**Stovetop moka pot, nine cups: product brief**

**Who and why**
- Households that make coffee for a group on a gas or electric hob. Induction is not needed.
- They want a faceted, polished metal pot that can be repaired at home.

**Brewing**
- At least 400 ml of water below the safety relief. The upper part holds the whole charge.
- Room for ground coffee of at least a quarter of the water's volume.
- Brews at up to 1.5 bar gauge and about 120 °C.

**Safety**
- The relief starts to open between 1.8 and 3 bar, and closes again afterwards.
- The boiler, with its openings blanked, holds 6 bar of cold water without permanent set.
- Surfaces that touch coffee meet EU food-contact rules.

**Handling**
- The handle carries twice the full pot's weight.
- It also takes a 50 N sideways pull anywhere on the grip. That pull alone must close the pot tight.
- Handle and knob can be held bare-handed after a brew.
- The lid stays open by itself on a level hob.
- A scorched handle can be changed with household tools.

**Size and fit**
- At most 270 mm high, 220 mm long over spout and handle, and 1 kg empty.
- Stands within a 145 mm hob ring.
- Takes the nine-cup spares already on sale: seal 81 mm outside, filter 73 mm across.

**Volume and cost**
- 200,000 a year.
- Factory cost of 8 euros at most, for a shelf price near 30.

**Maker**
- A metal kitchenware factory with its own foundry and presses.
- Its metal-casting dies open in a straight line, with no side slides.
- It has no welding or brazing line.

---

## What the pot has to withstand

- **Proof test:** 6 bar on the boiler, chiefly on its flat floor.
- **Blocked coffee:** the relief starts to open by 3 bar, and full flow may take about 4. Over the 81 mm seal that pushes the halves apart with π/4 × 81² × 0.4 = 2,060 N.
- **Lifting:** pot, water and coffee weigh about 1.4 kg, so twice that is about 30 N.
- **Closing:** 50 N on the grip, 102 mm from the axis, gives 5 Nm.

## Choosing the layout

| Choice | Taken | Alternative, and why it loses |
|---|---|---|
| Boiler material | Cast aluminium | Stainless sheet. At 6 bar its floor needs 2.4 mm against 3.6 mm of aluminium, but weighs nearly twice as much. The maker could not weld on a separate threaded neck either |
| Boiler width | 113 mm across corners | The full 145 mm ring. The floor would need 4.6 mm just to reach yield |
| Joint | Screw thread | Three-lug bayonet, 690 N a lug. The straight-opening dies cannot release its undercuts, and its fixed closing height cannot take up seal wear |
| Relief | Spring-loaded ball | Melting plug. It cannot close again |
| Handle fixing | One screw from below | Riveted cross pin. It cannot be changed with household tools |

Cost also favours aluminium: both bodies come nearly to shape from the maker's own foundry. The boiler stands below, and the coffee rises through a central column into the upper chamber. Boiler to collar takes 96 mm, the chamber 109, lid and knob 36. The total is 241 mm.

## A floor that survives 6 bar

The boiler is ten-sided and narrows upward. Inside, its floor is 100.5 mm across flats. As a clamped plate 4.3 mm thick, it sees 0.75 × 0.6 × 50.3² / 4.3² = 62 MPa. As-cast A356 yields at about 90. The floor may be cast 0.4 mm thin, which leaves 3.9 mm and 75 MPa. A 3.9 mm floor cast as thin would reach 93 MPa and fail. An R3 fillet joins it to the 3.5 mm walls.

Up to the valve's thread, the mean section of about 71.5 cm² over 6.7 cm gives 480 ml.

## Fitting the neck round the seal

The 81 mm seal must pass through the chamber's thread to reach its groove. M84 x 2.5 leaves an 81.5 mm bore, which just admits it. A 79.2 mm lip then holds the seal and filter in place. The boiler's plain 78.8 mm rim reaches through that lip.

When closed, rim and seat are 3.0 mm apart. The 3.5 mm seal is squeezed by 0.5 mm, or 14%. It covers both the boiler's rim and the funnel's flange, to keep steam from leaking out or bypassing the coffee. A 50 N pull on the grip doesn't reach that squeeze yet. The collar stops 3 mm above the boiler's shoulder, so the seal ends the travel. The price is about 3.6 turns to close.

## Keeping grounds dry and water moving

The funnel's cup is 71 mm wide at the top and holds coffee 35.2 mm deep: π × 35.1² × 35.2 = 136 ml, about 135 after the bead that holds the sieve. The sieve lies 73 mm above the hob, just over the full water level. A deeper cup would wet the grounds before brewing.

The tube ends 4.7 mm above the boiler's floor. About 38 ml of water stays behind and keeps the floor wet.

Coffee leaves the column through two side outlets, 4 mm high, under a cap that keeps the jet off the lid. They are sawn, since the die has no side slides. The chamber's mean section of about 71.5 cm² over the 7.8 cm below them gives about 555 ml.

## Relief at 2.5 bar

A 4 mm ball sits on a 3 mm seat. Opening at 2.5 bar takes 7.07 mm² × 0.25 = 1.8 N of spring force. The valve sits 76 mm up in one facet, where a boss inside the wall gives it a tapped hole 7.4 mm long. Without the boss there would be 2.5 mm.

## Handle and lid on one edge

A fin under the hinge lug enters a slot in the handle. An M4 screw, tightened to 1.2 Nm, clamps them with about 1.2 / (0.2 × 0.004) = 1,500 N. The fin is 8 mm wide at its end, so the clamp holds 1,500 N × 4.0 mm = 6 Nm against rocking. A sideways 50 N at the grip's tip, 83 mm below the fin, gives 4.2 Nm. An M3 screw in a 6 mm fin would hold 830 N × 3.0 mm = 2.5 Nm, enough only to about 65 mm below the rim. The handle is 15 mm thick to take the wider fin and the screw's head, and the lid's ears pass outside it.

The chamber's 2 mm wall is thickened to 4.2 mm behind the fin, whose root has R1.5. I estimate up to 80 MPa there with 50 N applied 40 mm below the rim, in an alloy that yields at about 130. The same pull at the tip loads the root harder: its arm below the fin is 83 mm instead of 24, which may take the root past yield. That stress must be worked out before release, and the fin and the wall behind it thickened if it is too high. Both pulls are still to be tested.

The lid turns on one pin and stops at 93.5°, with its weight past the pin. A 2.5 mm skirt centres it when shut.

## Pieces, materials and processes

| Piece | Material | Process at 200,000 a year | What it asks of the shape |
|---|---|---|---|
| Boiler | Aluminium A356 | Gravity die casting round a sand core; turned, tapped, polished | Walls close to the floor in thickness; thread relief |
| Upper chamber, lid | Aluminium EN AC-44300 | Pressure die casting; machined, polished | Even walls, draft, no undercuts |
| Funnel | Aluminium 1050-H14 | Deep drawn | Round corners; bead rolled after the sieve is in |
| Funnel tube | Aluminium 1050-H14 | Sawn, swaged | Flat seat in the funnel |
| Sieve | Aluminium 3003-H14 | Pierced and blanked | Holes wider than the sheet is thick |
| Filter plate | Stainless 304 | Pierced, blanked, domed | The same |
| Gasket | Silicone | Compression moulding | Parting line off the sealing faces |
| Handle, knob | Bakelite | Injection and compression moulding | Draft, rounded edges |
| Valve body, cover | Brass C260 | Turned from bar | Ductile lip to fold |
| Valve spring | Stainless 304 | Coiled | 0.4 mm wire, 4 mm outside |
| Hinge pin | Stainless 304 | Cold headed | Tail flared at assembly |

Bought: the ball, a DIN 7603 washer, a 3.9 x 13 tapping screw and an M4 x 12 screw.

## Order of assembly

1. Load ball, spring and cover into the valve body, fold its lip and test the opening pressure.
2. Screw the valve and washer into the boiler.
3. Swage the tube into the funnel, lay in the sieve and roll the bead.
4. Screw the knob to the lid.
5. Push the handle onto its fin and drive its screw.
6. Fit the lid and flare the hinge pin.
7. Insert filter plate and gasket.
8. Drop in the funnel and screw the pot together.

## Check against the brief

| Target | Verdict |
|---|---|
| 400 ml of water; upper part holds it all | Met: 480 ml, and about 555 ml above |
| Coffee at least a quarter of the water | Met: 0.28. The water level limits a stronger dose |
| Relief opens at 1.8 to 3 bar, recloses | To be tested; set at 2.5. Pressure may climb to about 4 bar at full flow |
| Brews at up to 1.5 bar and 120 °C | To be tested |
| 6 bar proof | To be tested; 62 MPa against 90, and 75 if the floor is cast 0.4 mm thin |
| Food contact | To be tested for what passes into the coffee. A380 has too much copper and zinc for EN 601, so chamber and lid are EN AC-44300: at most 0.1% copper and 0.15% zinc, where 0.6% and 0.25% are allowed |
| Lift at twice full weight | Met: with the pot held level, 30 N × 57 mm = 1.7 Nm at the fin, against 1,500 N × 4.5 mm = 6.8 Nm that would open the clamp |
| 50 N sideways anywhere on the grip | To be tested with 50 N at the tip. That gives 50 N × 83 mm = 4.2 Nm, against 1,500 N × 4.0 mm = 6 Nm that would rock the handle in its slot. The fin's root may yield there: its stress has to be worked out first, and then it has to pass the same test |
| That pull closes the pot tight | Missed: the full 0.5 mm squeeze needs an estimated 8 Nm, and 5 Nm gives less. Rim and flange must meet the seal on a narrower face; its width has to be found by trial at 5 Nm, and it may wear the seal sooner |
| Cool handle and knob | To be tested |
| Lid stays open | Met on a level hob, at 93.5° |
| Handle changed at home | Met: one cross-head screw |
| 270 mm high, 220 mm long, 1 kg | Met: 241 mm, 195 mm, 900 g |
| 145 mm ring | Met: 113 mm |
| Spares | Met: 81 mm groove, 73.6 mm recess for the filter |
| 8 euros | Not costed: pieces, polishing and assembly have to be priced at 200,000 a year before release. Aluminium, near-shape castings and the single handle screw serve it |

One more trade-off: the funnel's flange lies flush with the rim. Lifted by one edge, the funnel tilts and jams until it is levelled.

The model that follows doesn't have the narrower seal faces yet, and they hold up its release, as do the stress in the fin's root and the factory cost, which are still to be worked out.

design.py (build123d, millimetres) builds the pieces and their assembly, and ends with product, the parts list, where each made piece names the folder of its shop programs. Its other words: bodies: what moves as one, the first standing still; joins: how the copies of a body hold; joints: a tree, each at 0 in the pose drawn; after: joints that move first; holds_by: the pair that keeps a setting, or hand, or load; stops: copies that meet at the end of a range; springs: their two ends; order: each copy with the way it comes from, and how far; show: about six seconds of the product at work; set: formed after fitting; comes_out: pulls right out; yearly: how many are made in a year; spec: the ratings, loads, sizes and flows of such a product.

FILE: design.py
"""Stovetop moka pot, 9 cups."""
from math import acos, atan, atan2, cos, degrees, hypot, pi, radians, sin, sqrt, tan

from build123d import *


SIDES = 10
FLAT = cos(pi / SIDES)  # radius to a facet over radius to an edge
DRAFT = 1.5

# Screw joint M84 x 2.5, heights above the hob
COLLAR_Z = 96
THREAD_D, PITCH, THREAD_CHAMFER, THREAD_TOP = 84, 2.5, 1.6, 105
SPIGOT_D, NECK_TOP = 78.8, 109  # the plain rim that reaches the gasket through its lip
THREAD_PLAY = 0.2  # neck and collar are each cut so much past the basic profile, on the diameter

# Boiler
BASE_R, SHOULDER_R, SHOULDER_Z = 57, 47, 93  # radii to the edges
FOOT = [(54, 0), (58, 4)]  # turned chamfer round the base
SHOULDER = [(48.5, 87.5), (44.5, SHOULDER_Z)]  # turned cone over the facets
SHOULDER_ROUND = 2
BOILER_WALL, BOILER_FLOOR, FLOOR_ROUND = 3.5, 4.3, 3  # the floor may be cast 0.4 thin
ROOF = [(BASE_R, 71.5), (42, SHOULDER_Z - BOILER_WALL, 4)]  # inside of the shoulder
NECK_RELIEF_D, NECK_RELIEF_W, FLANGE_SEAT_D = 80.5, 3.5, 76.4
MOUTH_D, MOUTH_H, THROAT_D = 73.6, 4, 75.5  # a short land centres the funnel, and the neck is relieved below it
BOILER_TURN = -43  # where the valve's facet stops when the joint is tight
VALVE_Z = 76
VALVE_BOSS_D, VALVE_BOSS_H, SPOT_D, SPOT_H = 15, 8.4, 11.8, 1  # boss inside, spot face under the washer
LEAN = degrees(atan((BASE_R - SHOULDER_R) * FLAT / SHOULDER_Z))
VALVE_SEAT = Location((BASE_R * FLAT - VALVE_Z * tan(radians(LEAN)), 0, VALVE_Z), (0, 90 - LEAN, 0))

# Upper chamber, heights above the collar's lower edge
COLLAR_D, COLLAR_H, COLLAR_CHAMFER = 91, 14.5, 0.5
WAIST_R, RIM_R, RIM = 49.5, 56, 109
WAIST = [(COLLAR_D / 2, COLLAR_H), (50.3, 19, 8), (51, 26)]  # round blend under the facets
WALL = 2
MINOR_D, RELIEF_D, RELIEF_Z = THREAD_D - 1.08 * PITCH + THREAD_PLAY, THREAD_D + 0.4, (7, 10.5)
CATCH_D, CATCH_LEAD = SPIGOT_D + 0.4, 1.2  # the lip that the gasket snaps behind, and the height of its lead-in
GROOVE_D, GROOVE_Z, SEAT_Z, FILTER_SEAT_D = 81, 12.4, 16, 73.6  # for the usual 9-cup spares, gasket 81 and plate 73
FLOOR_Z, DOME_R, DOME_Z = SEAT_Z + 3, 33, SEAT_Z + 8  # conical floor
WAIST_INSIDE = [(44.5, FLOOR_Z, 3), (48.5, 23, 4), (49.2, 28)]
COLUMN_R, COLUMN_TOP = (9, 6), 104  # at foot and cap
OUTLET_Z, OUTLET_H, OUTLET_POST = 97, 4, 5
SPOUT_ANGLE, SPOUT_ROOT = 17.5, -44  # half the angle between its sides, and where they start
SPOUT_APEX, SPOUT_SLOPE = -87, 0.62  # where the sides would meet at the rim, and their lean
SPOUT = [(-45, -51.3), (-7.5, -71.8), (-5.7, -73.3), (-4.9, -75), (-4.4, -78.7), (0, -79)]  # (height from the rim, x of the keel)
CHANNEL = [(-45, -49), (-6.5, -70.1), (-3.5, -73), (-2.5, -76.5), (0, -78)]
LIP = [(-70, 0), (-79, -4)]  # the rim curls down between these

# Hinge and handle lug, heights from the rim
HINGE_X = 65
LUG_END, LUG_TOP, LUG_BOTTOM = 70.8, 7.5, -6
LUG_W, LUG_START, LUG_HOLE, KNUCKLE_R, KNUCKLE_LEAN = 11.2, 50, 3, 7.2, 10
FIN_W, FIN_END, FIN_BOTTOM, FIN_ROOT, LUG_ROOT = 8.6, 67, -16.5, 1.5, 0.6
PAD_X, PAD_TOP = 51, -3.5  # a pad fills the wall's inside corner behind the lugs, and ends under the lid's skirt
FIXING_X, FIXING_D, FIXING_L, FIXING_Z = 61, 4, 12, -21.5  # an M4 screw from below clamps the handle to the fin's end
FIXING_PITCH, FIXING_HOLE, FIXING_WELL, TAP_DEPTH, DRILL_DEPTH = 0.7, 4.5, 8.8, 8.5, 10.5
TAP_DRILL = FIXING_D - FIXING_PITCH

# Lid, heights from the rim
LID_PEAK, PEAK_R, RIDGE_R = 16.5, 7.4, 3
LID = [(RIM_R, 0), (RIM_R - 0.15, 2.8), (RIM_R - 1.2, 3.8), (PEAK_R, LID_PEAK)]  # (radius to the edges, height)
BEAK = [(-69, 5.7), (-52.5, 10.9), (-28, 2)]  # (x, half width)
BEAK_H, BEAK_SLOPE = 3, 10.5
EAR_R, HEEL, BRIDGE_X, BRIDGE_H = 5.3, 7.7, 43, 6.5
EAR_SPAN, EAR_GAP, EAR_HOLE = 23, 15.8, LUG_HOLE  # the ears pass outside the handle
HUB_D, HUB_GAP = 8, LUG_W  # their hubs reach in to the lug
LID_T, SCREW_HOLE = 2.2, 4.2
SKIRT_PLAY, SKIRT_H, SKIRT_GAP, SKIRT_ROOT = 0.4, 2.5, 20, 0.5  # a skirt inside the rim centres the shut lid, and is open at the spout
SKIRT_R = RIM_R - (WALL + SKIRT_PLAY) / FLAT
SKIRT = [(SKIRT_R - 0.6, -SKIRT_H), (SKIRT_R, 0)]  # tapered, so that it finds its way in
LID_INSIDE = [(SKIRT_R - 1.9, -SKIRT_H), (SKIRT_R - 2.3, 2.4), (PEAK_R, LID_PEAK - LID_T)]
HEEL_REACH = hypot(LUG_END - HINGE_X, LUG_TOP)
LID_OPEN = degrees(atan2(LUG_TOP, HINGE_X - LUG_END) - acos(HEEL * cos(radians(DRAFT)) / HEEL_REACH)) + DRAFT
PIN_FLARE_D, PIN_FLARE_H = 3.7, 0.7
PIN_D, PIN_HEAD_D, PIN_HEAD_H = EAR_HOLE - 0.1, 4.8, 1

# Knob
KNOB_SIDES = 8
KNOB = [(7, 0), (9.6, 17)]  # (radius to the edges, height)
KNOB_DOME = [KNOB[1], (5.5, 18.5), (1, 19.2)]
SCREW_D, SCREW_L, KNOB_PILOT, KNOB_PILOT_L, KNOB_LEAD = 3.9, 13, 3.5, 12, 1.3  # the wide pilot and lead-in that a thermoset wants

# Handle: (x, height from the rim, corner radius)
HANDLE_T, HANDLE_PLAY = 15, 0.15
HANDLE_ROUND = 1.8
HANDLE = [(51, 7, 2.5), (93.7, 7, 3), (116.8, -67.3, 4), (106, -99.8, 3), (93.8, -93.3, 3), (102.6, -67.5, 6),
          (90, -26, 22), (70, -16.2, 9.5), (61.5, -36.5, 2.5), (48, -37, 2.5)]

# Funnel, heights from its rim
FUNNEL_T, FUNNEL_D, FUNNEL_L, CUP_D, CUP_H = 0.8, 76, 100, 71, 36  # the sieve stands above the valve's lower edge, the water's limit
LEDGE_D, LEDGE_W = 69.2, 3  # the step that the sieve lies on
CONE_H, CONE_R, DRAW_R, BEAD_H, BEAD_W = 11, 10, 2, 0.8, 4
TUBE_D, TUBE_T, TUBE_HOLE, FLARE_D, SWAGE_D = 12, 1, 12.2, 15, 14
TUBE_Z = -CUP_H - CONE_H
TUBE_L = FUNNEL_L + TUBE_Z
SIEVE_D, SIEVE_T, SIEVE_HOLE, SIEVE_STEP, SIEVE_RINGS = 68, 0.8, 1, 3.6, 8

# The boiler's neck and mouth, as (radius, height)
NECK = [(NECK_RELIEF_D / 2, SHOULDER_Z), (NECK_RELIEF_D / 2, SHOULDER_Z + NECK_RELIEF_W), (THREAD_D / 2, SHOULDER_Z + NECK_RELIEF_W),
        (THREAD_D / 2, THREAD_TOP - THREAD_CHAMFER), (THREAD_D / 2 - THREAD_CHAMFER, THREAD_TOP), (SPIGOT_D / 2, THREAD_TOP), (SPIGOT_D / 2, NECK_TOP, 0.2)]
THROAT = [(THROAT_D / 2, NECK_TOP - MOUTH_H - (THROAT_D - MOUTH_D)), (MOUTH_D / 2, NECK_TOP - MOUTH_H)]
MOUTH = [(MOUTH_D / 2, NECK_TOP - FUNNEL_T - 0.3), (MOUTH_D / 2 + 0.3, NECK_TOP - FUNNEL_T), (FLANGE_SEAT_D / 2, NECK_TOP - FUNNEL_T), (FLANGE_SEAT_D / 2, NECK_TOP)]

# Filter plate and gasket
FILTER_D, FILTER_T, FILTER_HOLE, FILTER_STEP, FILTER_RINGS = 73, 0.6, 0.9, 3, 8
DISH_H = 5
DISH = [(31, 0, 2.4), (29, -2, 2.4), (15, -DISH_H, 120), (0, -DISH_H)]  # domed against the coffee's thrust: (radius, height, bend radius)
GASKET_D, GASKET_BORE, GASKET_T = 81, 63.5, 3.5  # 50 Shore A

# Safety valve M8 x 0.75, heights from the underside of its head
VALVE_AF, VALVE_HEAD, VALVE_LIP_D, VALVE_LIP_H, NOSE_D, NOSE_TOP, VENT_D = 10, 3.5, 6.6, 0.7, 4.4, 5.9, 2.4
VALVE_D, VALVE_PITCH, VALVE_L, VALVE_RELIEF_D, VALVE_RELIEF_W = 8, 0.75, 8.5, 6.9, 1.5
INLET_D, INLET_Z, VALVE_BORE, COVER_D, COVER_T, COVER_PLAY = 3, -5, 5, 5.6, 0.8, 0.05
BALL_D, BALL_LIFT, SPRING_D, SPRING_WIRE = 4, 1, 4, 0.4
HEX_CHAMFER, NOSE_ROUND = [(6, VALVE_HEAD - 0.8), (4.7, VALVE_HEAD)], 0.6
WASHER_D, WASHER_BORE, WASHER_T, WASHER_SQUEEZE = 11.5, 8.2, 1, 0.1  # DIN 7603, 8 x 11.5 x 1, soft aluminium
VALVE_BAR = 2.5  # opening pressure
BALL_Z = INLET_Z + sqrt(BALL_D**2 - INLET_D**2) / 2
SPRING_Z = BALL_Z + sqrt(BALL_D**2 - (SPRING_D - 2 * SPRING_WIRE) ** 2) / 2
COVER_Z = VALVE_HEAD - COVER_T
SPRING_L = COVER_Z - SPRING_Z


def outline(points, plane=Plane.XZ):
    """A closed sketch through (x, y) or (x, y, corner radius)."""
    with BuildSketch(plane) as sketch:
        with BuildLine():
            Polyline([p[:2] for p in points], close=True)
        make_face()
        for x, y, radius in (p for p in points if len(p) == 3):
            fillet(sketch.vertices().sort_by_distance((x, y, 0))[0], radius)
    return sketch.sketch


def faceted(rows, sides=SIDES, rotation=0):
    """A faceted body through rows of (radius to the edges, height)."""
    with BuildPart() as body:
        for (r0, z0), (r1, z1) in zip(rows, rows[1:]):
            with BuildSketch():
                RegularPolygon(max(r0, r1), sides, rotation=rotation)
            tier = extrude(amount=z1 - z0, taper=degrees(atan(abs(r0 - r1) * cos(pi / sides) / (z1 - z0))), mode=Mode.PRIVATE)
            add(Pos(0, 0, z0) * tier if r0 > r1 else Pos(0, 0, z1) * Rot(180, 0, 0) * tier)
    return body.part


def drafted(x0, x1, width, top, bottom):
    """A lug on the handle's side that narrows downward."""
    with BuildPart() as lug:
        with BuildSketch():
            Rectangle(x1 - x0, width)
        extrude(amount=top - bottom, taper=DRAFT)
    return Location(((x0 + x1) / 2, 0, top), (180, 0, 0)) * lug.part


def rings(step, count):
    """Centres of a perforation: one hole, then rings of 6, 12, 18 and so on."""
    return [(0, 0)] + [(k * step * cos(pi * i / (3 * k)), k * step * sin(pi * i / (3 * k))) for k in range(1, count + 1) for i in range(6 * k)]


def boiler_facets(inset=0):
    return faceted([(BASE_R - (inset + z * tan(radians(LEAN))) / FLAT, z) for z in (-5, NECK_TOP + 5)], rotation=180 / SIDES)


def boiler_outside(profile):
    """The solid boiler: its facets within a turned profile."""
    with BuildPart() as body:
        add(boiler_facets())
        revolve(outline(profile), Axis.Z, mode=Mode.INTERSECT)
    return body.part


def boiler_room(mouth):
    """What water and steam fill, up to the given profile of the mouth."""
    roof = ROOF[1][1]
    with BuildPart() as room:
        add(boiler_facets(BOILER_WALL))
        split(bisect_by=Plane.XY.offset(BOILER_FLOOR))
        fillet(room.edges().group_by(Axis.Z)[0], FLOOR_ROUND)
        revolve(outline([(0, 0), (BASE_R, 0), *ROOF, (0, roof)]), Axis.Z, mode=Mode.INTERSECT)
        revolve(outline([(0, roof - 1), (mouth[0][0], roof - 1), *mouth, (0, mouth[-1][1])]), Axis.Z)
        with Locations(VALVE_SEAT):
            Cone(VALVE_BOSS_D / 2 - 1, VALVE_BOSS_D / 2 + 1, VALVE_BOSS_H, align=(Align.CENTER, Align.CENTER, Align.MAX), mode=Mode.SUBTRACT)
        fillet(room.edges(Select.NEW), 1.5)
    return room.part


def make_boiler():
    with BuildPart() as boiler:
        add(boiler_outside([(0, 0), *FOOT, SHOULDER[0], (*SHOULDER[1], SHOULDER_ROUND), *NECK, (0, NECK_TOP)]))
        add(boiler_room(THROAT + MOUTH), mode=Mode.SUBTRACT)
        with Locations(VALVE_SEAT):
            CounterBoreHole(VALVE_D / 2, SPOT_D / 2, SPOT_H, VALVE_BOSS_H + 1)
    return boiler.part


def spout_plan(z, tip, inset=0):
    """The spout's section at a height from the rim: a wedge with a round nose at x = tip."""
    half, back = radians(SPOUT_ANGLE), SPOUT_ROOT
    apex = SPOUT_APEX - SPOUT_SLOPE * z + inset / sin(half)
    side = (back - apex) * tan(half)
    return outline([(back, -side), (back, side), (apex, 0, max(tip - apex, 1) / (1 / sin(half) - 1))], Plane.XY.offset(z))


def chamber_facets(inset=0):
    return faceted([(WAIST_R - inset / FLAT, COLLAR_H), (RIM_R - inset / FLAT, RIM)])


def fin_root(play=0):
    """The fin with the wall that it is blended into, heights from the rim."""
    with BuildPart() as root:
        add(chamber_facets().moved(Pos(0, 0, -RIM)))
        split(bisect_by=Plane.XY.offset(2 * FIN_BOTTOM))
        add(drafted(LUG_START, FIN_END, FIN_W + 2 * play, LUG_BOTTOM, FIN_BOTTOM))
        fillet(root.edges(Select.NEW).filter_by_position(Axis.Z, FIN_BOTTOM - 1, LUG_BOTTOM - 1), FIN_ROOT + play)
    return root.part


def above_parting():
    """Side view of all that lies above the spout's lip, the rim and the hinge lug."""
    lean = radians(KNUCKLE_LEAN)
    knuckle = (HINGE_X - KNUCKLE_R * cos(lean), KNUCKLE_R * sin(lean))
    with BuildSketch(Plane.XZ) as side:
        with BuildLine():
            TangentArc(*LIP, tangent=(-1, 0))
            Polyline(LIP[0], (HINGE_X - KNUCKLE_R / cos(lean), 0), knuckle)
            RadiusArc(knuckle, (HINGE_X, KNUCKLE_R), KNUCKLE_R)
            Polyline((HINGE_X, KNUCKLE_R), (LUG_END - 1, LUG_TOP), (120, LUG_TOP), (120, 50), (-120, 50), (-120, LIP[1][1]), LIP[1])
        make_face()
    return side.sketch.moved(Pos(0, 0, RIM))


def chamber_outside(collar):
    """The solid chamber with spout and lugs, on the given profile of its collar."""
    with BuildPart() as body:
        add(chamber_facets())
        revolve(outline([(0, COLLAR_H), *WAIST, (RIM_R + 2, RIM), (0, RIM)]), Axis.Z, mode=Mode.INTERSECT)
        revolve(outline([(0, collar[0][1]), *collar, (0, collar[-1][1])]), Axis.Z)
        loft([spout_plan(*row).moved(Pos(0, 0, RIM)) for row in SPOUT], ruled=True)
        fillet(body.edges(Select.NEW).filter_by_position(Axis.Z, 0, RIM - 0.1), 1)
        add(drafted(LUG_START, LUG_END, LUG_W, RIM + LUG_TOP, RIM + LUG_BOTTOM))
        add(drafted(LUG_START, FIN_END, FIN_W, RIM + LUG_BOTTOM, RIM + FIN_BOTTOM))
        roots = body.edges().filter_by_position(Axis.X, LUG_START, LUG_END).filter_by_position(Axis.Z, RIM + FIN_BOTTOM - 1, RIM - 0.1)
        fillet([edge for edge in roots if edge.is_interior], LUG_ROOT)
        add(fin_root().moved(Pos(0, 0, RIM)))
        extrude(above_parting(), amount=RIM_R, both=True, mode=Mode.SUBTRACT)
    return body.part


def chamber_room():
    """What the coffee fills: the faceted room round the column, and the spout's channel."""
    with BuildPart() as room:
        add(chamber_facets(WALL))
        pad = RIM + PAD_TOP
        extrude(outline([(PAD_X - pad * tan(radians(DRAFT)), 0), (PAD_X, pad, 1), (RIM_R, pad), (RIM_R, 0)]), amount=RIM_R, both=True, mode=Mode.SUBTRACT)
        revolve(outline([(0, COLUMN_TOP), (COLUMN_R[1], COLUMN_TOP, 1.5), (COLUMN_R[0], DOME_Z + WALL, 3), (DOME_R, FLOOR_Z, 5),
                         *WAIST_INSIDE, (RIM_R, RIM), (0, RIM)]), Axis.Z, mode=Mode.INTERSECT)
        loft([spout_plan(*row, WALL).moved(Pos(0, 0, RIM)) for row in CHANNEL], ruled=True)
    return room.part


def chamber_passage(collar_bore):
    """The hollow under the floor and up the column, on the given profile of the collar's bore."""
    cap = COLUMN_TOP - WALL
    return outline([(0, collar_bore[0][1]), *collar_bore, (COLUMN_R[0] - WALL, DOME_Z, 4), (COLUMN_R[1] - WALL, cap, 1), (0, cap)])


def make_chamber():
    major, outer, edge, ledge = THREAD_D / 2, COLLAR_D / 2, COLLAR_CHAMFER, SEAT_Z + FILTER_T
    bore = [(major + edge, 0), (major, edge), (major, RELIEF_Z[0]), (RELIEF_D / 2, RELIEF_Z[0]), (RELIEF_D / 2, RELIEF_Z[1]),
            (MINOR_D / 2, RELIEF_Z[1]), (CATCH_D / 2, RELIEF_Z[1] + CATCH_LEAD), (CATCH_D / 2, GROOVE_Z), (GROOVE_D / 2, GROOVE_Z),
            (GROOVE_D / 2, SEAT_Z), (FILTER_SEAT_D / 2, SEAT_Z), (FILTER_SEAT_D / 2, ledge), (DOME_R, ledge)]
    with BuildPart() as chamber:
        add(chamber_outside([(outer - edge, 0), (outer, edge), (outer, COLLAR_H)]))
        add(chamber_room(), mode=Mode.SUBTRACT)
        revolve(chamber_passage(bore), Axis.Z, mode=Mode.SUBTRACT)
        with Locations((0, 0, OUTLET_Z + OUTLET_H / 2)), GridLocations(0, OUTLET_POST + COLUMN_R[0], 1, 2):
            Box(2 * COLUMN_R[0], COLUMN_R[0], OUTLET_H, mode=Mode.SUBTRACT)
        with Locations(Plane.XZ), Locations((HINGE_X, RIM)):
            Hole(LUG_HOLE / 2, LUG_W)
        with Locations(Location((FIXING_X, 0, RIM + FIN_BOTTOM), (180, 0, 0))):
            CounterBoreHole(TAP_DRILL / 2, FIXING_D / 2, TAP_DEPTH, DRILL_DEPTH)
    return chamber.part


def lid_hollow():
    with BuildPart() as hollow:
        add(faceted(LID_INSIDE))
        fillet(hollow.edges().group_by(Axis.Z)[2], 1.5)
    return hollow.part


def lid_fork(gap, side):
    """Two drafted ears, a gap apart, within a side view."""
    with BuildPart() as fork:
        with BuildSketch():
            with Locations((HINGE_X, 0)):
                Rectangle(2 * (HINGE_X - BRIDGE_X), EAR_SPAN)
            with Locations((HINGE_X - HEEL, 0)):
                Rectangle(RIM_R, gap, align=(Align.MIN, Align.CENTER), mode=Mode.SUBTRACT)
        extrude(amount=BRIDGE_H + 1, taper=DRAFT)
        mirror(about=Plane.XY)
        extrude(side, amount=EAR_SPAN, both=True, mode=Mode.INTERSECT)
    return fork.part


def lid_outside():
    with BuildPart() as beak:
        extrude(outline([(x, -y) for x, y in BEAK] + BEAK[::-1], Plane.XY), amount=LID_PEAK - BEAK_H, taper=3 * DRAFT)
        split(bisect_by=Plane(Location((BEAK[0][0], 0, BEAK_H), (0, -BEAK_SLOPE, 0))), keep=Keep.BOTTOM)
    with BuildSketch(Plane.XZ) as ear:
        Polygon((BRIDGE_X, 0), (HINGE_X, 0), (HINGE_X, EAR_R), (HINGE_X - HEEL - 0.5, BRIDGE_H), (BRIDGE_X, BRIDGE_H), align=None)
        with Locations((HINGE_X, 0)):
            Circle(EAR_R)
    with BuildSketch(Plane.XZ) as hub, Locations((HINGE_X, 0)):
        Circle(HUB_D / 2)
    with BuildPart() as skirt:
        add(faceted(SKIRT))
        extrude(outline([(-SKIRT_GAP / 2, 0), (SKIRT_GAP / 2, 0), (SKIRT_GAP / 2 + 1, -SKIRT_H), (-SKIRT_GAP / 2 - 1, -SKIRT_H)], Plane.YZ),
                amount=RIM_R, dir=(-1, 0, 0), mode=Mode.SUBTRACT)
    with BuildPart() as lid:
        for radius, z in LID:
            with BuildSketch(Plane.XY.offset(z)) as tier:
                RegularPolygon(radius, SIDES)
                fillet(tier.vertices(), RIDGE_R)
        loft(ruled=True)
        add([beak.part, skirt.part, lid_fork(EAR_GAP, ear.sketch), lid_fork(HUB_GAP, hub.sketch)])
        roots = lid.edges().filter_by_position(Axis.Z, -0.1, 0.1).filter_by_position(Axis.X, -RIM_R, SKIRT_R)
        fillet([edge for edge in roots if edge.is_interior and edge.length > SKIRT_GAP / 2], SKIRT_ROOT)
    return lid.part


def make_lid():
    with BuildPart() as lid:
        add(lid_outside())
        add(lid_hollow(), mode=Mode.SUBTRACT)
        with Locations((0, 0, LID_PEAK)):
            Hole(SCREW_HOLE / 2)
        with Locations(Plane.XZ), Locations((HINGE_X, 0)):
            Hole(EAR_HOLE / 2, EAR_SPAN)
    return lid.part

def make_hinge_pin():
    r, head, flare = PIN_D / 2, PIN_HEAD_D / 2, PIN_FLARE_D / 2
    with BuildPart() as pin:
        revolve(outline([(0, PIN_HEAD_H), (head, PIN_HEAD_H, 0.6), (head, 0), (r, 0), (r, -EAR_SPAN), (flare, -EAR_SPAN),
                         (flare, -EAR_SPAN - PIN_FLARE_H, 0.5), (0, -EAR_SPAN - PIN_FLARE_H)]), Axis.Z)
    return pin.part

def make_knob():
    with BuildPart() as knob:
        for radius, z in KNOB_DOME:
            with BuildSketch(Plane.XY.offset(z)):
                RegularPolygon(radius, KNOB_SIDES)
        loft()
        add(faceted(KNOB, KNOB_SIDES))
        with BuildSketch():
            Circle(KNOB_PILOT / 2)
        extrude(amount=KNOB_PILOT_L, taper=0.6, mode=Mode.SUBTRACT)
        Cone(SCREW_HOLE / 2, KNOB_PILOT / 2 - 0.1, KNOB_LEAD, align=(Align.CENTER, Align.CENTER, Align.MIN), mode=Mode.SUBTRACT)
    return knob.part


def handle_blank():
    with BuildPart() as blank:
        extrude(outline(HANDLE, Plane.XY), amount=HANDLE_T / 2, dir=(0, 0, 1))
        draft(blank.faces().sort_by(Axis.Z)[1:-1], Plane.XY, DRAFT)
        fillet(blank.edges().group_by(Axis.Z)[-1], HANDLE_ROUND)
        mirror(about=Plane.XY)
    return blank.part.rotate(Axis.X, 90)


def handle_seat():
    """What the chamber's edge and lugs take out of the handle's root."""
    play, under = HANDLE_PLAY, LUG_BOTTOM - HANDLE_PLAY
    with BuildPart() as seat:
        add(chamber_facets().moved(Pos(0, 0, -RIM)))
        add(drafted(LUG_START - 10, LUG_END + play, 2 * HANDLE_T, LUG_TOP, under))
        add(drafted(LUG_START, FIN_END + 0.5, FIN_W + 2 * play, LUG_BOTTOM, FIN_BOTTOM))
        fillet([edge for edge in seat.edges() if abs(edge.center().Y) < FIN_W and edge.center().Z < LUG_BOTTOM and edge.is_interior], LUG_ROOT + play)
        add(fin_root(play))
    return seat.part


def handle_bore(depth=20):
    """The screw's hole, and the drafted well that keeps its head from the fingers."""
    hole, well = FIXING_HOLE / 2, FIXING_WELL / 2
    with BuildPart() as bore:
        revolve(outline([(0, FIN_BOTTOM), (hole, FIN_BOTTOM), (hole + 0.05, FIXING_Z), (well, FIXING_Z),
                         (well + depth * tan(radians(1)), FIXING_Z - depth), (0, FIXING_Z - depth)]), Axis.Z)
    return bore.part.moved(Pos(FIXING_X, 0, 0))


def make_handle():
    with BuildPart() as handle:
        add(handle_blank())
        add([handle_seat(), handle_bore()], mode=Mode.SUBTRACT)
    return handle.part


def sheet_shell(inside, thickness):
    """The turned wall that lies outside a line of (r, z, inner radius), which runs from the rim down."""
    with BuildPart() as shell:
        with BuildSketch(Plane.XZ):
            with BuildLine():
                line = FilletPolyline([p[:2] for p in inside], radius=[p[2] for p in inside[1:-1]])
                offset(line, thickness, side=Side.LEFT)
            make_face()
        revolve(axis=Axis.Z)
    return shell.part


def funnel_line(foot):
    """Flange, tapered cup down to the given foot, the sieve's ledge and the cone."""
    return [(FUNNEL_D / 2, 0), (CUP_D / 2, 0, 2 * FUNNEL_T), *foot, (LEDGE_D / 2 - LEDGE_W, -CUP_H, 2 * DRAW_R), (CONE_R, TUBE_Z, 2 * DRAW_R), (TUBE_HOLE / 2, TUBE_Z)]


def make_funnel():
    """The bead is rolled in above the sieve, and closes the wall round it on its ledge."""
    edge, top = SIEVE_D / 2, SIEVE_T - CUP_H
    bead = [(LEDGE_D / 2 + 0.1, top + BEAD_W, 1.2), (edge - BEAD_H, top + BEAD_W / 2, 1.8), (edge, top, 1.2), (edge, -CUP_H, 0.1)]
    return sheet_shell(funnel_line(bead), FUNNEL_T)


def make_funnel_tube():
    """Swaged into the cone's floor: a bead below it, a flare above."""
    outer, inner, neck, under = TUBE_D / 2, TUBE_D / 2 - TUBE_T, TUBE_HOLE / 2, -FUNNEL_T
    with BuildPart() as tube:
        revolve(outline([(inner, -TUBE_L), (outer, -TUBE_L), (outer, under - 2 * TUBE_T), (SWAGE_D / 2, under - 2 * TUBE_T, 0.9), (SWAGE_D / 2, under, 0.5), (neck, under),
                         (neck, 0), (FLARE_D / 2, 0), (FLARE_D / 2, 0.8 * TUBE_T), (inner, 0.8 * TUBE_T, TUBE_T)]), Axis.Z)
    return tube.part


def make_sieve():
    with BuildPart() as sieve:
        with BuildSketch():
            Circle(SIEVE_D / 2)
            with Locations(rings(SIEVE_STEP, SIEVE_RINGS)):
                Circle(SIEVE_HOLE / 2, mode=Mode.SUBTRACT)
        extrude(amount=SIEVE_T)
    return sieve.part


def filter_line():
    return [(FILTER_D / 2, FILTER_T), *((r, z + FILTER_T, *bend) for r, z, *bend in DISH)]


def make_filter():
    with BuildPart() as plate:
        add(sheet_shell(filter_line(), FILTER_T))
        with BuildSketch():
            with Locations(rings(FILTER_STEP, FILTER_RINGS)):
                Circle(FILTER_HOLE / 2)
        extrude(amount=-2 * DISH_H, mode=Mode.SUBTRACT)
    return plate.part


def make_gasket():
    with BuildPart() as gasket:
        revolve(outline([(GASKET_BORE / 2, 0, 0.5), (GASKET_D / 2, 0, 0.5), (GASKET_D / 2, GASKET_T, 0.5), (GASKET_BORE / 2, GASKET_T, 0.5)]), Axis.Z)
    return gasket.part


def make_valve_body(lip=None):
    major, relief, bore, corner = VALVE_D / 2, VALVE_RELIEF_D / 2, VALVE_BORE / 2, VALVE_AF / sqrt(3)
    top = VALVE_HEAD + VALVE_LIP_H
    lip = lip or [(VALVE_LIP_D / 2, top, 0.5), (NOSE_D / 2 + 0.1, top), (NOSE_D / 2 + 0.1, VALVE_HEAD), (COVER_D / 2, VALVE_HEAD)]
    with BuildPart() as body:
        revolve(outline([(INLET_D / 2, -VALVE_L), (major - 0.5, -VALVE_L), (major, 0.5 - VALVE_L), (major, -VALVE_RELIEF_W), (relief, -VALVE_RELIEF_W),
                         (relief, 0), (HEX_CHAMFER[0][0], 0), *HEX_CHAMFER, (VALVE_LIP_D / 2, VALVE_HEAD), *lip,
                         (COVER_D / 2, COVER_Z), (bore, COVER_Z), (bore, INLET_Z), (INLET_D / 2, INLET_Z)]), Axis.Z)
        with BuildSketch():
            RegularPolygon(corner, 6)
        extrude(amount=2 * VALVE_L, both=True, mode=Mode.INTERSECT)
    return body.part


def make_valve_cover():
    flange, top = COVER_D / 2 - COVER_PLAY, NOSE_TOP - COVER_Z
    with BuildPart() as cover:
        revolve(outline([(VENT_D / 2, 0), (flange, 0), (flange, COVER_T), (NOSE_D / 2, COVER_T), (NOSE_D / 2, top, NOSE_ROUND), (VENT_D / 2, top)]), Axis.Z)
    return cover.part


def ring(outer, inner, height):
    with BuildPart() as part:
        with BuildSketch():
            Circle(outer / 2)
            Circle(inner / 2, mode=Mode.SUBTRACT)
        extrude(amount=height)
    return part.part


def make_valve_spring():
    return ring(SPRING_D, SPRING_D - 2 * SPRING_WIRE, SPRING_L)


def make_valve_washer():
    return ring(WASHER_D, WASHER_BORE, WASHER_T)


def make_valve_ball():
    with BuildPart() as ball:
        Sphere(BALL_D / 2)
    return ball.part


def make_knob_screw():  # ISO 7049, 3.9 x 13
    with BuildPart() as screw:
        revolve(outline([(0, -SCREW_L), (0.4, -SCREW_L), (SCREW_D / 2, 3.1 - SCREW_L), (SCREW_D / 2, 0), (3.7, 0), (3.7, 3.2, 1.4), (0, 3.2)]), Axis.Z)
        with Locations((0, 0, 3.2)):
            Box(4, 0.9, 3.6, mode=Mode.SUBTRACT)
            Box(0.9, 4, 3.6, mode=Mode.SUBTRACT)
    return screw.part


def make_handle_screw():  # ISO 7045, M4 x 12
    with BuildPart() as screw:
        revolve(outline([(0, -FIXING_L), (FIXING_D / 2, -FIXING_L), (FIXING_D / 2, 0), (4, 0), (4, 3.1, 1.4), (0, 3.1)]), Axis.Z)
        with Locations((0, 0, 3.1)):
            Box(4, 0.9, 3.6, mode=Mode.SUBTRACT)
            Box(0.9, 4, 3.6, mode=Mode.SUBTRACT)
    return screw.part


RIM_Z = COLLAR_Z + RIM
BOILER = Rot(0, 0, BOILER_TURN)
VALVE = BOILER * VALVE_SEAT * Pos(0, 0, WASHER_T - WASHER_SQUEEZE - SPOT_H) * Rot(0, 0, 15)
VALVE_AXIS = list(Plane(VALVE).z_dir)


def in_valve(z):
    return list((VALVE * Pos(0, 0, z)).position)


if __name__ == "__main__":
    assembly = Compound(children=[
        BOILER * make_boiler(),  # Boiler-1
        VALVE * Pos(0, 0, WASHER_SQUEEZE / 2 - WASHER_T) * make_valve_washer(),  # Valve washer-1
        VALVE * make_valve_body(),  # Valve body-1
        VALVE * Pos(0, 0, BALL_Z) * make_valve_ball(),  # Valve ball-1
        VALVE * Pos(0, 0, SPRING_Z) * make_valve_spring(),  # Valve spring-1
        VALVE * Pos(0, 0, COVER_Z) * make_valve_cover(),  # Valve cover-1
        Location((0, 0, NECK_TOP)) * make_funnel(),  # Funnel-1
        Location((0, 0, NECK_TOP + TUBE_Z)) * make_funnel_tube(),  # Funnel tube-1
        Location((0, 0, NECK_TOP - CUP_H)) * make_sieve(),  # Sieve-1
        Location((0, 0, COLLAR_Z + SEAT_Z - GASKET_T)) * make_gasket(),  # Gasket-1
        Location((0, 0, COLLAR_Z + SEAT_Z)) * make_filter(),  # Filter plate-1
        Location((0, 0, COLLAR_Z)) * make_chamber(),  # Upper chamber-1
        Location((0, 0, RIM_Z)) * make_handle(),  # Handle-1
        Location((FIXING_X, 0, RIM_Z + FIXING_Z), (180, 0, 0)) * make_handle_screw(),  # Handle screw, thread lock-1
        Location((0, 0, RIM_Z)) * make_lid(),  # Lid-1
        Location((HINGE_X, EAR_SPAN / 2, RIM_Z), (-90, 0, 0)) * make_hinge_pin(),  # Hinge pin-1
        Location((0, 0, RIM_Z + LID_PEAK)) * make_knob(),  # Knob-1
        Location((0, 0, RIM_Z + LID_PEAK - LID_T), (180, 0, 0)) * make_knob_screw(),  # Knob screw-1
    ])

UNSCREW = 360 * (THREAD_TOP - COLLAR_Z) / PITCH
POLISHED = "polished aluminium"
FOOD_ALLOY = "aluminium EN AC-44300, food grade to EN 601"
STAINLESS = {"material": "stainless steel 304", "finish": "stainless steel"}
product = {
    "name": "Stovetop moka pot, 9 cups",
    "yearly": 200000,
    "pieces": {
        "Boiler": {"folder": "boiler", "material": "aluminium A356", "finish": POLISHED, "inside": "aluminium", "threads": [
            {"male": True, "d": THREAD_D, "pitch": PITCH, "from": [0, 0, THREAD_TOP], "to": [0, 0, SHOULDER_Z + NECK_RELIEF_W]},
            {"male": False, "d": VALVE_D, "pitch": VALVE_PITCH, "from": list((VALVE_SEAT * Pos(0, 0, -SPOT_H)).position), "to": list((VALVE_SEAT * Pos(0, 0, -VALVE_BOSS_H)).position)}]},
        "Upper chamber": {"folder": "upper_chamber", "material": FOOD_ALLOY, "finish": POLISHED, "inside": "aluminium", "threads": [
            {"male": False, "d": THREAD_D, "pitch": PITCH, "from": [0, 0, 0], "to": [0, 0, RELIEF_Z[0]]},
            {"male": False, "d": FIXING_D, "pitch": FIXING_PITCH, "from": [FIXING_X, 0, RIM + FIN_BOTTOM], "to": [FIXING_X, 0, RIM + FIN_BOTTOM + TAP_DEPTH]}]},
        "Lid": {"folder": "lid", "material": FOOD_ALLOY, "finish": POLISHED},
        "Hinge pin": {"folder": "hinge_pin", **STAINLESS, "set": True},
        "Knob": {"folder": "knob", "material": "bakelite", "finish": "black plastic"},
        "Handle": {"folder": "handle", "material": "bakelite", "finish": "black plastic"},
        "Funnel": {"folder": "funnel", "material": "aluminium 1050-H14", "finish": "aluminium", "set": True},
        "Funnel tube": {"folder": "funnel_tube", "material": "aluminium 1050-H14", "finish": "aluminium", "set": True},
        "Sieve": {"folder": "sieve", "material": "aluminium 3003-H14", "finish": "aluminium"},
        "Filter plate": {"folder": "filter_plate", **STAINLESS},
        "Gasket": {"folder": "gasket", "material": "silicone", "finish": "white rubber"},
        "Valve body": {"folder": "valve_body", "material": "brass C260", "finish": "brass", "set": True, "threads": [
            {"male": True, "d": VALVE_D, "pitch": VALVE_PITCH, "from": [0, 0, -VALVE_RELIEF_W], "to": [0, 0, -VALVE_L]}]},
        "Valve cover": {"folder": "valve_cover", "material": "brass C260", "finish": "brass"},
        "Valve spring": {"folder": "valve_spring", **STAINLESS},
        "Valve ball": {"bought": "BALL 4", **STAINLESS},
        "Valve washer": {"bought": "flat sealing ring DIN 7603 8 x 11.5 x 1, aluminium, for M8", "material": "aluminium, annealed", "finish": "aluminium", "grams": 0.14},
        "Knob screw": {"bought": "TAPPING 3.9x13", **STAINLESS},
        "Handle screw, thread lock": {"bought": "ISO7045 M4x12", **STAINLESS},
    },
    "bodies": {
        "boiler": ["Boiler-1"],
        "chamber": ["Upper chamber-1", "Handle-1", "Handle screw, thread lock-1", "Filter plate-1", "Gasket-1"],
        "basket": ["Funnel-1", "Funnel tube-1", "Sieve-1"],
        "lid": ["Lid-1", "Hinge pin-1", "Knob-1", "Knob screw-1"],
        "ball": ["Valve ball-1"],
    },
    "joins": [
        ["Valve body-1", "Valve cover-1", "stake"],  # the lip is folded over all round
        ["Funnel tube-1", "Funnel-1", "stake"],  # swaged, with a bead below and a flare above
        ["Funnel-1", "Sieve-1", "crimp"],
        ["Gasket-1", "Upper chamber-1", "snap"],  # sprung behind its lip, and prised out with the filter plate for cleaning
        ["Hinge pin-1", "Lid-1", "stake"],
    ],
    "joints": [
        {"name": "unscrew", "type": "screw", "on": "boiler", "moves": "chamber", "at": [0, 0, NECK_TOP], "axis": [0, 0, 1], "pitch": PITCH,
         "range": [0, UNSCREW], "comes_out": True, "holds_by": ["Gasket-1", "Boiler-1"]},
        # The funnel is lifted by hand and falls back into the boiler's mouth, where it can also turn
        {"name": "funnel", "type": "slide", "on": "boiler", "moves": "basket", "at": [0, 0, NECK_TOP], "axis": [0, 0, 1], "range": [0, FUNNEL_L], "comes_out": True,
         "after": {"unscrew": UNSCREW}, "holds_by": "hand"},
        {"name": "lid", "type": "hinge", "on": "chamber", "moves": "lid", "at": [HINGE_X, 0, RIM_Z], "axis": [0, 1, 0], "range": [0, LID_OPEN], "holds_by": "hand"},
        # Steam ends the ball's lift, at about 4 bar; its only hard stop is the spring going solid
        {"name": "valve", "type": "slide", "on": "boiler", "moves": "ball", "at": in_valve(BALL_Z), "axis": VALVE_AXIS, "range": [0, BALL_LIFT], "holds_by": "load"},
    ],
    "stops": [
        {"joint": "funnel", "at": 0, "between": ["Funnel-1", "Boiler-1"]},
        {"joint": "lid", "at": 0, "between": ["Lid-1", "Upper chamber-1"]},
        {"joint": "lid", "at": LID_OPEN, "between": ["Lid-1", "Upper chamber-1"]},
        {"joint": "valve", "at": 0, "between": ["Valve ball-1", "Valve body-1"]},
    ],
    "springs": [{"copy": "Valve spring-1", "from": ["boiler", in_valve(COVER_Z)], "to": ["ball", in_valve(SPRING_Z)]}],
    "order": [
        {"put": ["Boiler-1"]},
        {"group": "valve", "steps": [
            {"put": ["Valve body-1"]},
            {"put": ["Valve ball-1"], "from": VALVE_AXIS, "travel": 15},
            {"put": ["Valve spring-1"], "from": VALVE_AXIS, "travel": 15},
            {"put": ["Valve cover-1"], "from": VALVE_AXIS, "travel": 10},
            {"put": ["Valve washer-1"], "from": [-v for v in VALVE_AXIS], "travel": 10}]},
        {"put": ["@valve"], "from": VALVE_AXIS, "travel": 20},  # screwed in
        {"group": "basket", "steps": [
            {"put": ["Funnel-1"]},
            {"put": ["Funnel tube-1"], "from": [0, 0, -1], "travel": 15},
            {"put": ["Sieve-1"], "from": [0, 0, 1], "travel": 50}]},
        {"put": ["@basket"], "from": [0, 0, 1], "travel": 110},
        {"group": "cover", "steps": [
            {"put": ["Lid-1"]},
            {"put": ["Knob-1"], "from": [0, 0, 1], "travel": 20},
            {"put": ["Knob screw-1"], "from": [0, 0, -1], "travel": 35}]},
        {"group": "top", "steps": [
            {"put": ["Upper chamber-1"]},
            {"put": ["Handle-1"], "from": [0, 0, -1], "travel": 30},
            {"put": ["Handle screw, thread lock-1"], "from": [0, 0, -1], "travel": 30},
            {"put": ["@cover"], "from": [0, 0, 1], "travel": 30},
            {"put": ["Hinge pin-1"], "from": [0, 1, 0], "travel": 25},
            {"put": ["Filter plate-1"], "from": [0, 0, -1], "travel": 25},
            {"put": ["Gasket-1"], "from": [0, 0, -1], "travel": 20}]},
        {"put": ["@top"], "from": [0, 0, 1], "travel": 30},  # screwed on
    ],
    "show": [
        {"move": {"unscrew": 720}, "seconds": 1.5},
        {"move": {"unscrew": 0}, "seconds": 1.5},
        {"move": {"valve": BALL_LIFT}, "seconds": 0.3},
        {"move": {"valve": 0}, "seconds": 0.3},
        {"move": {"lid": LID_OPEN}, "seconds": 1.5},
        {"move": {"lid": 0}, "seconds": 1.2},
    ],
    "spec": {
        "size": [195, 113, 241],
        "grams": 900,
        "hot": {"Boiler-1": 120},  # the heat comes from the hob
        "loads": [
            {"in": "Boiler-1", "bar": 6},  # proof pressure; the pot brews at 1.5 bar
            {"on": "Handle-1", "newtons": 30, "way": [0, 0, 1], "at": [102, 0, RIM_Z - 40]},  # twice the full pot's weight
            {"on": "Handle-1", "newtons": 50, "way": [0, 1, 0], "at": [102, 0, RIM_Z - 40]},  # the pot unscrewed by its handle
        ],
        "flows": [
            {"of": "water", "bar": 1.5, "in": [0, 0, NECK_TOP - FUNNEL_L + 2], "out": [0, COLUMN_R[1] - 1, COLLAR_Z + OUTLET_Z + OUTLET_H / 2]},
            {"of": "steam", "bar": VALVE_BAR, "in": in_valve(-VALVE_L), "out": in_valve(VALVE_HEAD), "open": {"valve": BALL_LIFT}, "shut": {"valve": 0}},
        ],
    },
}
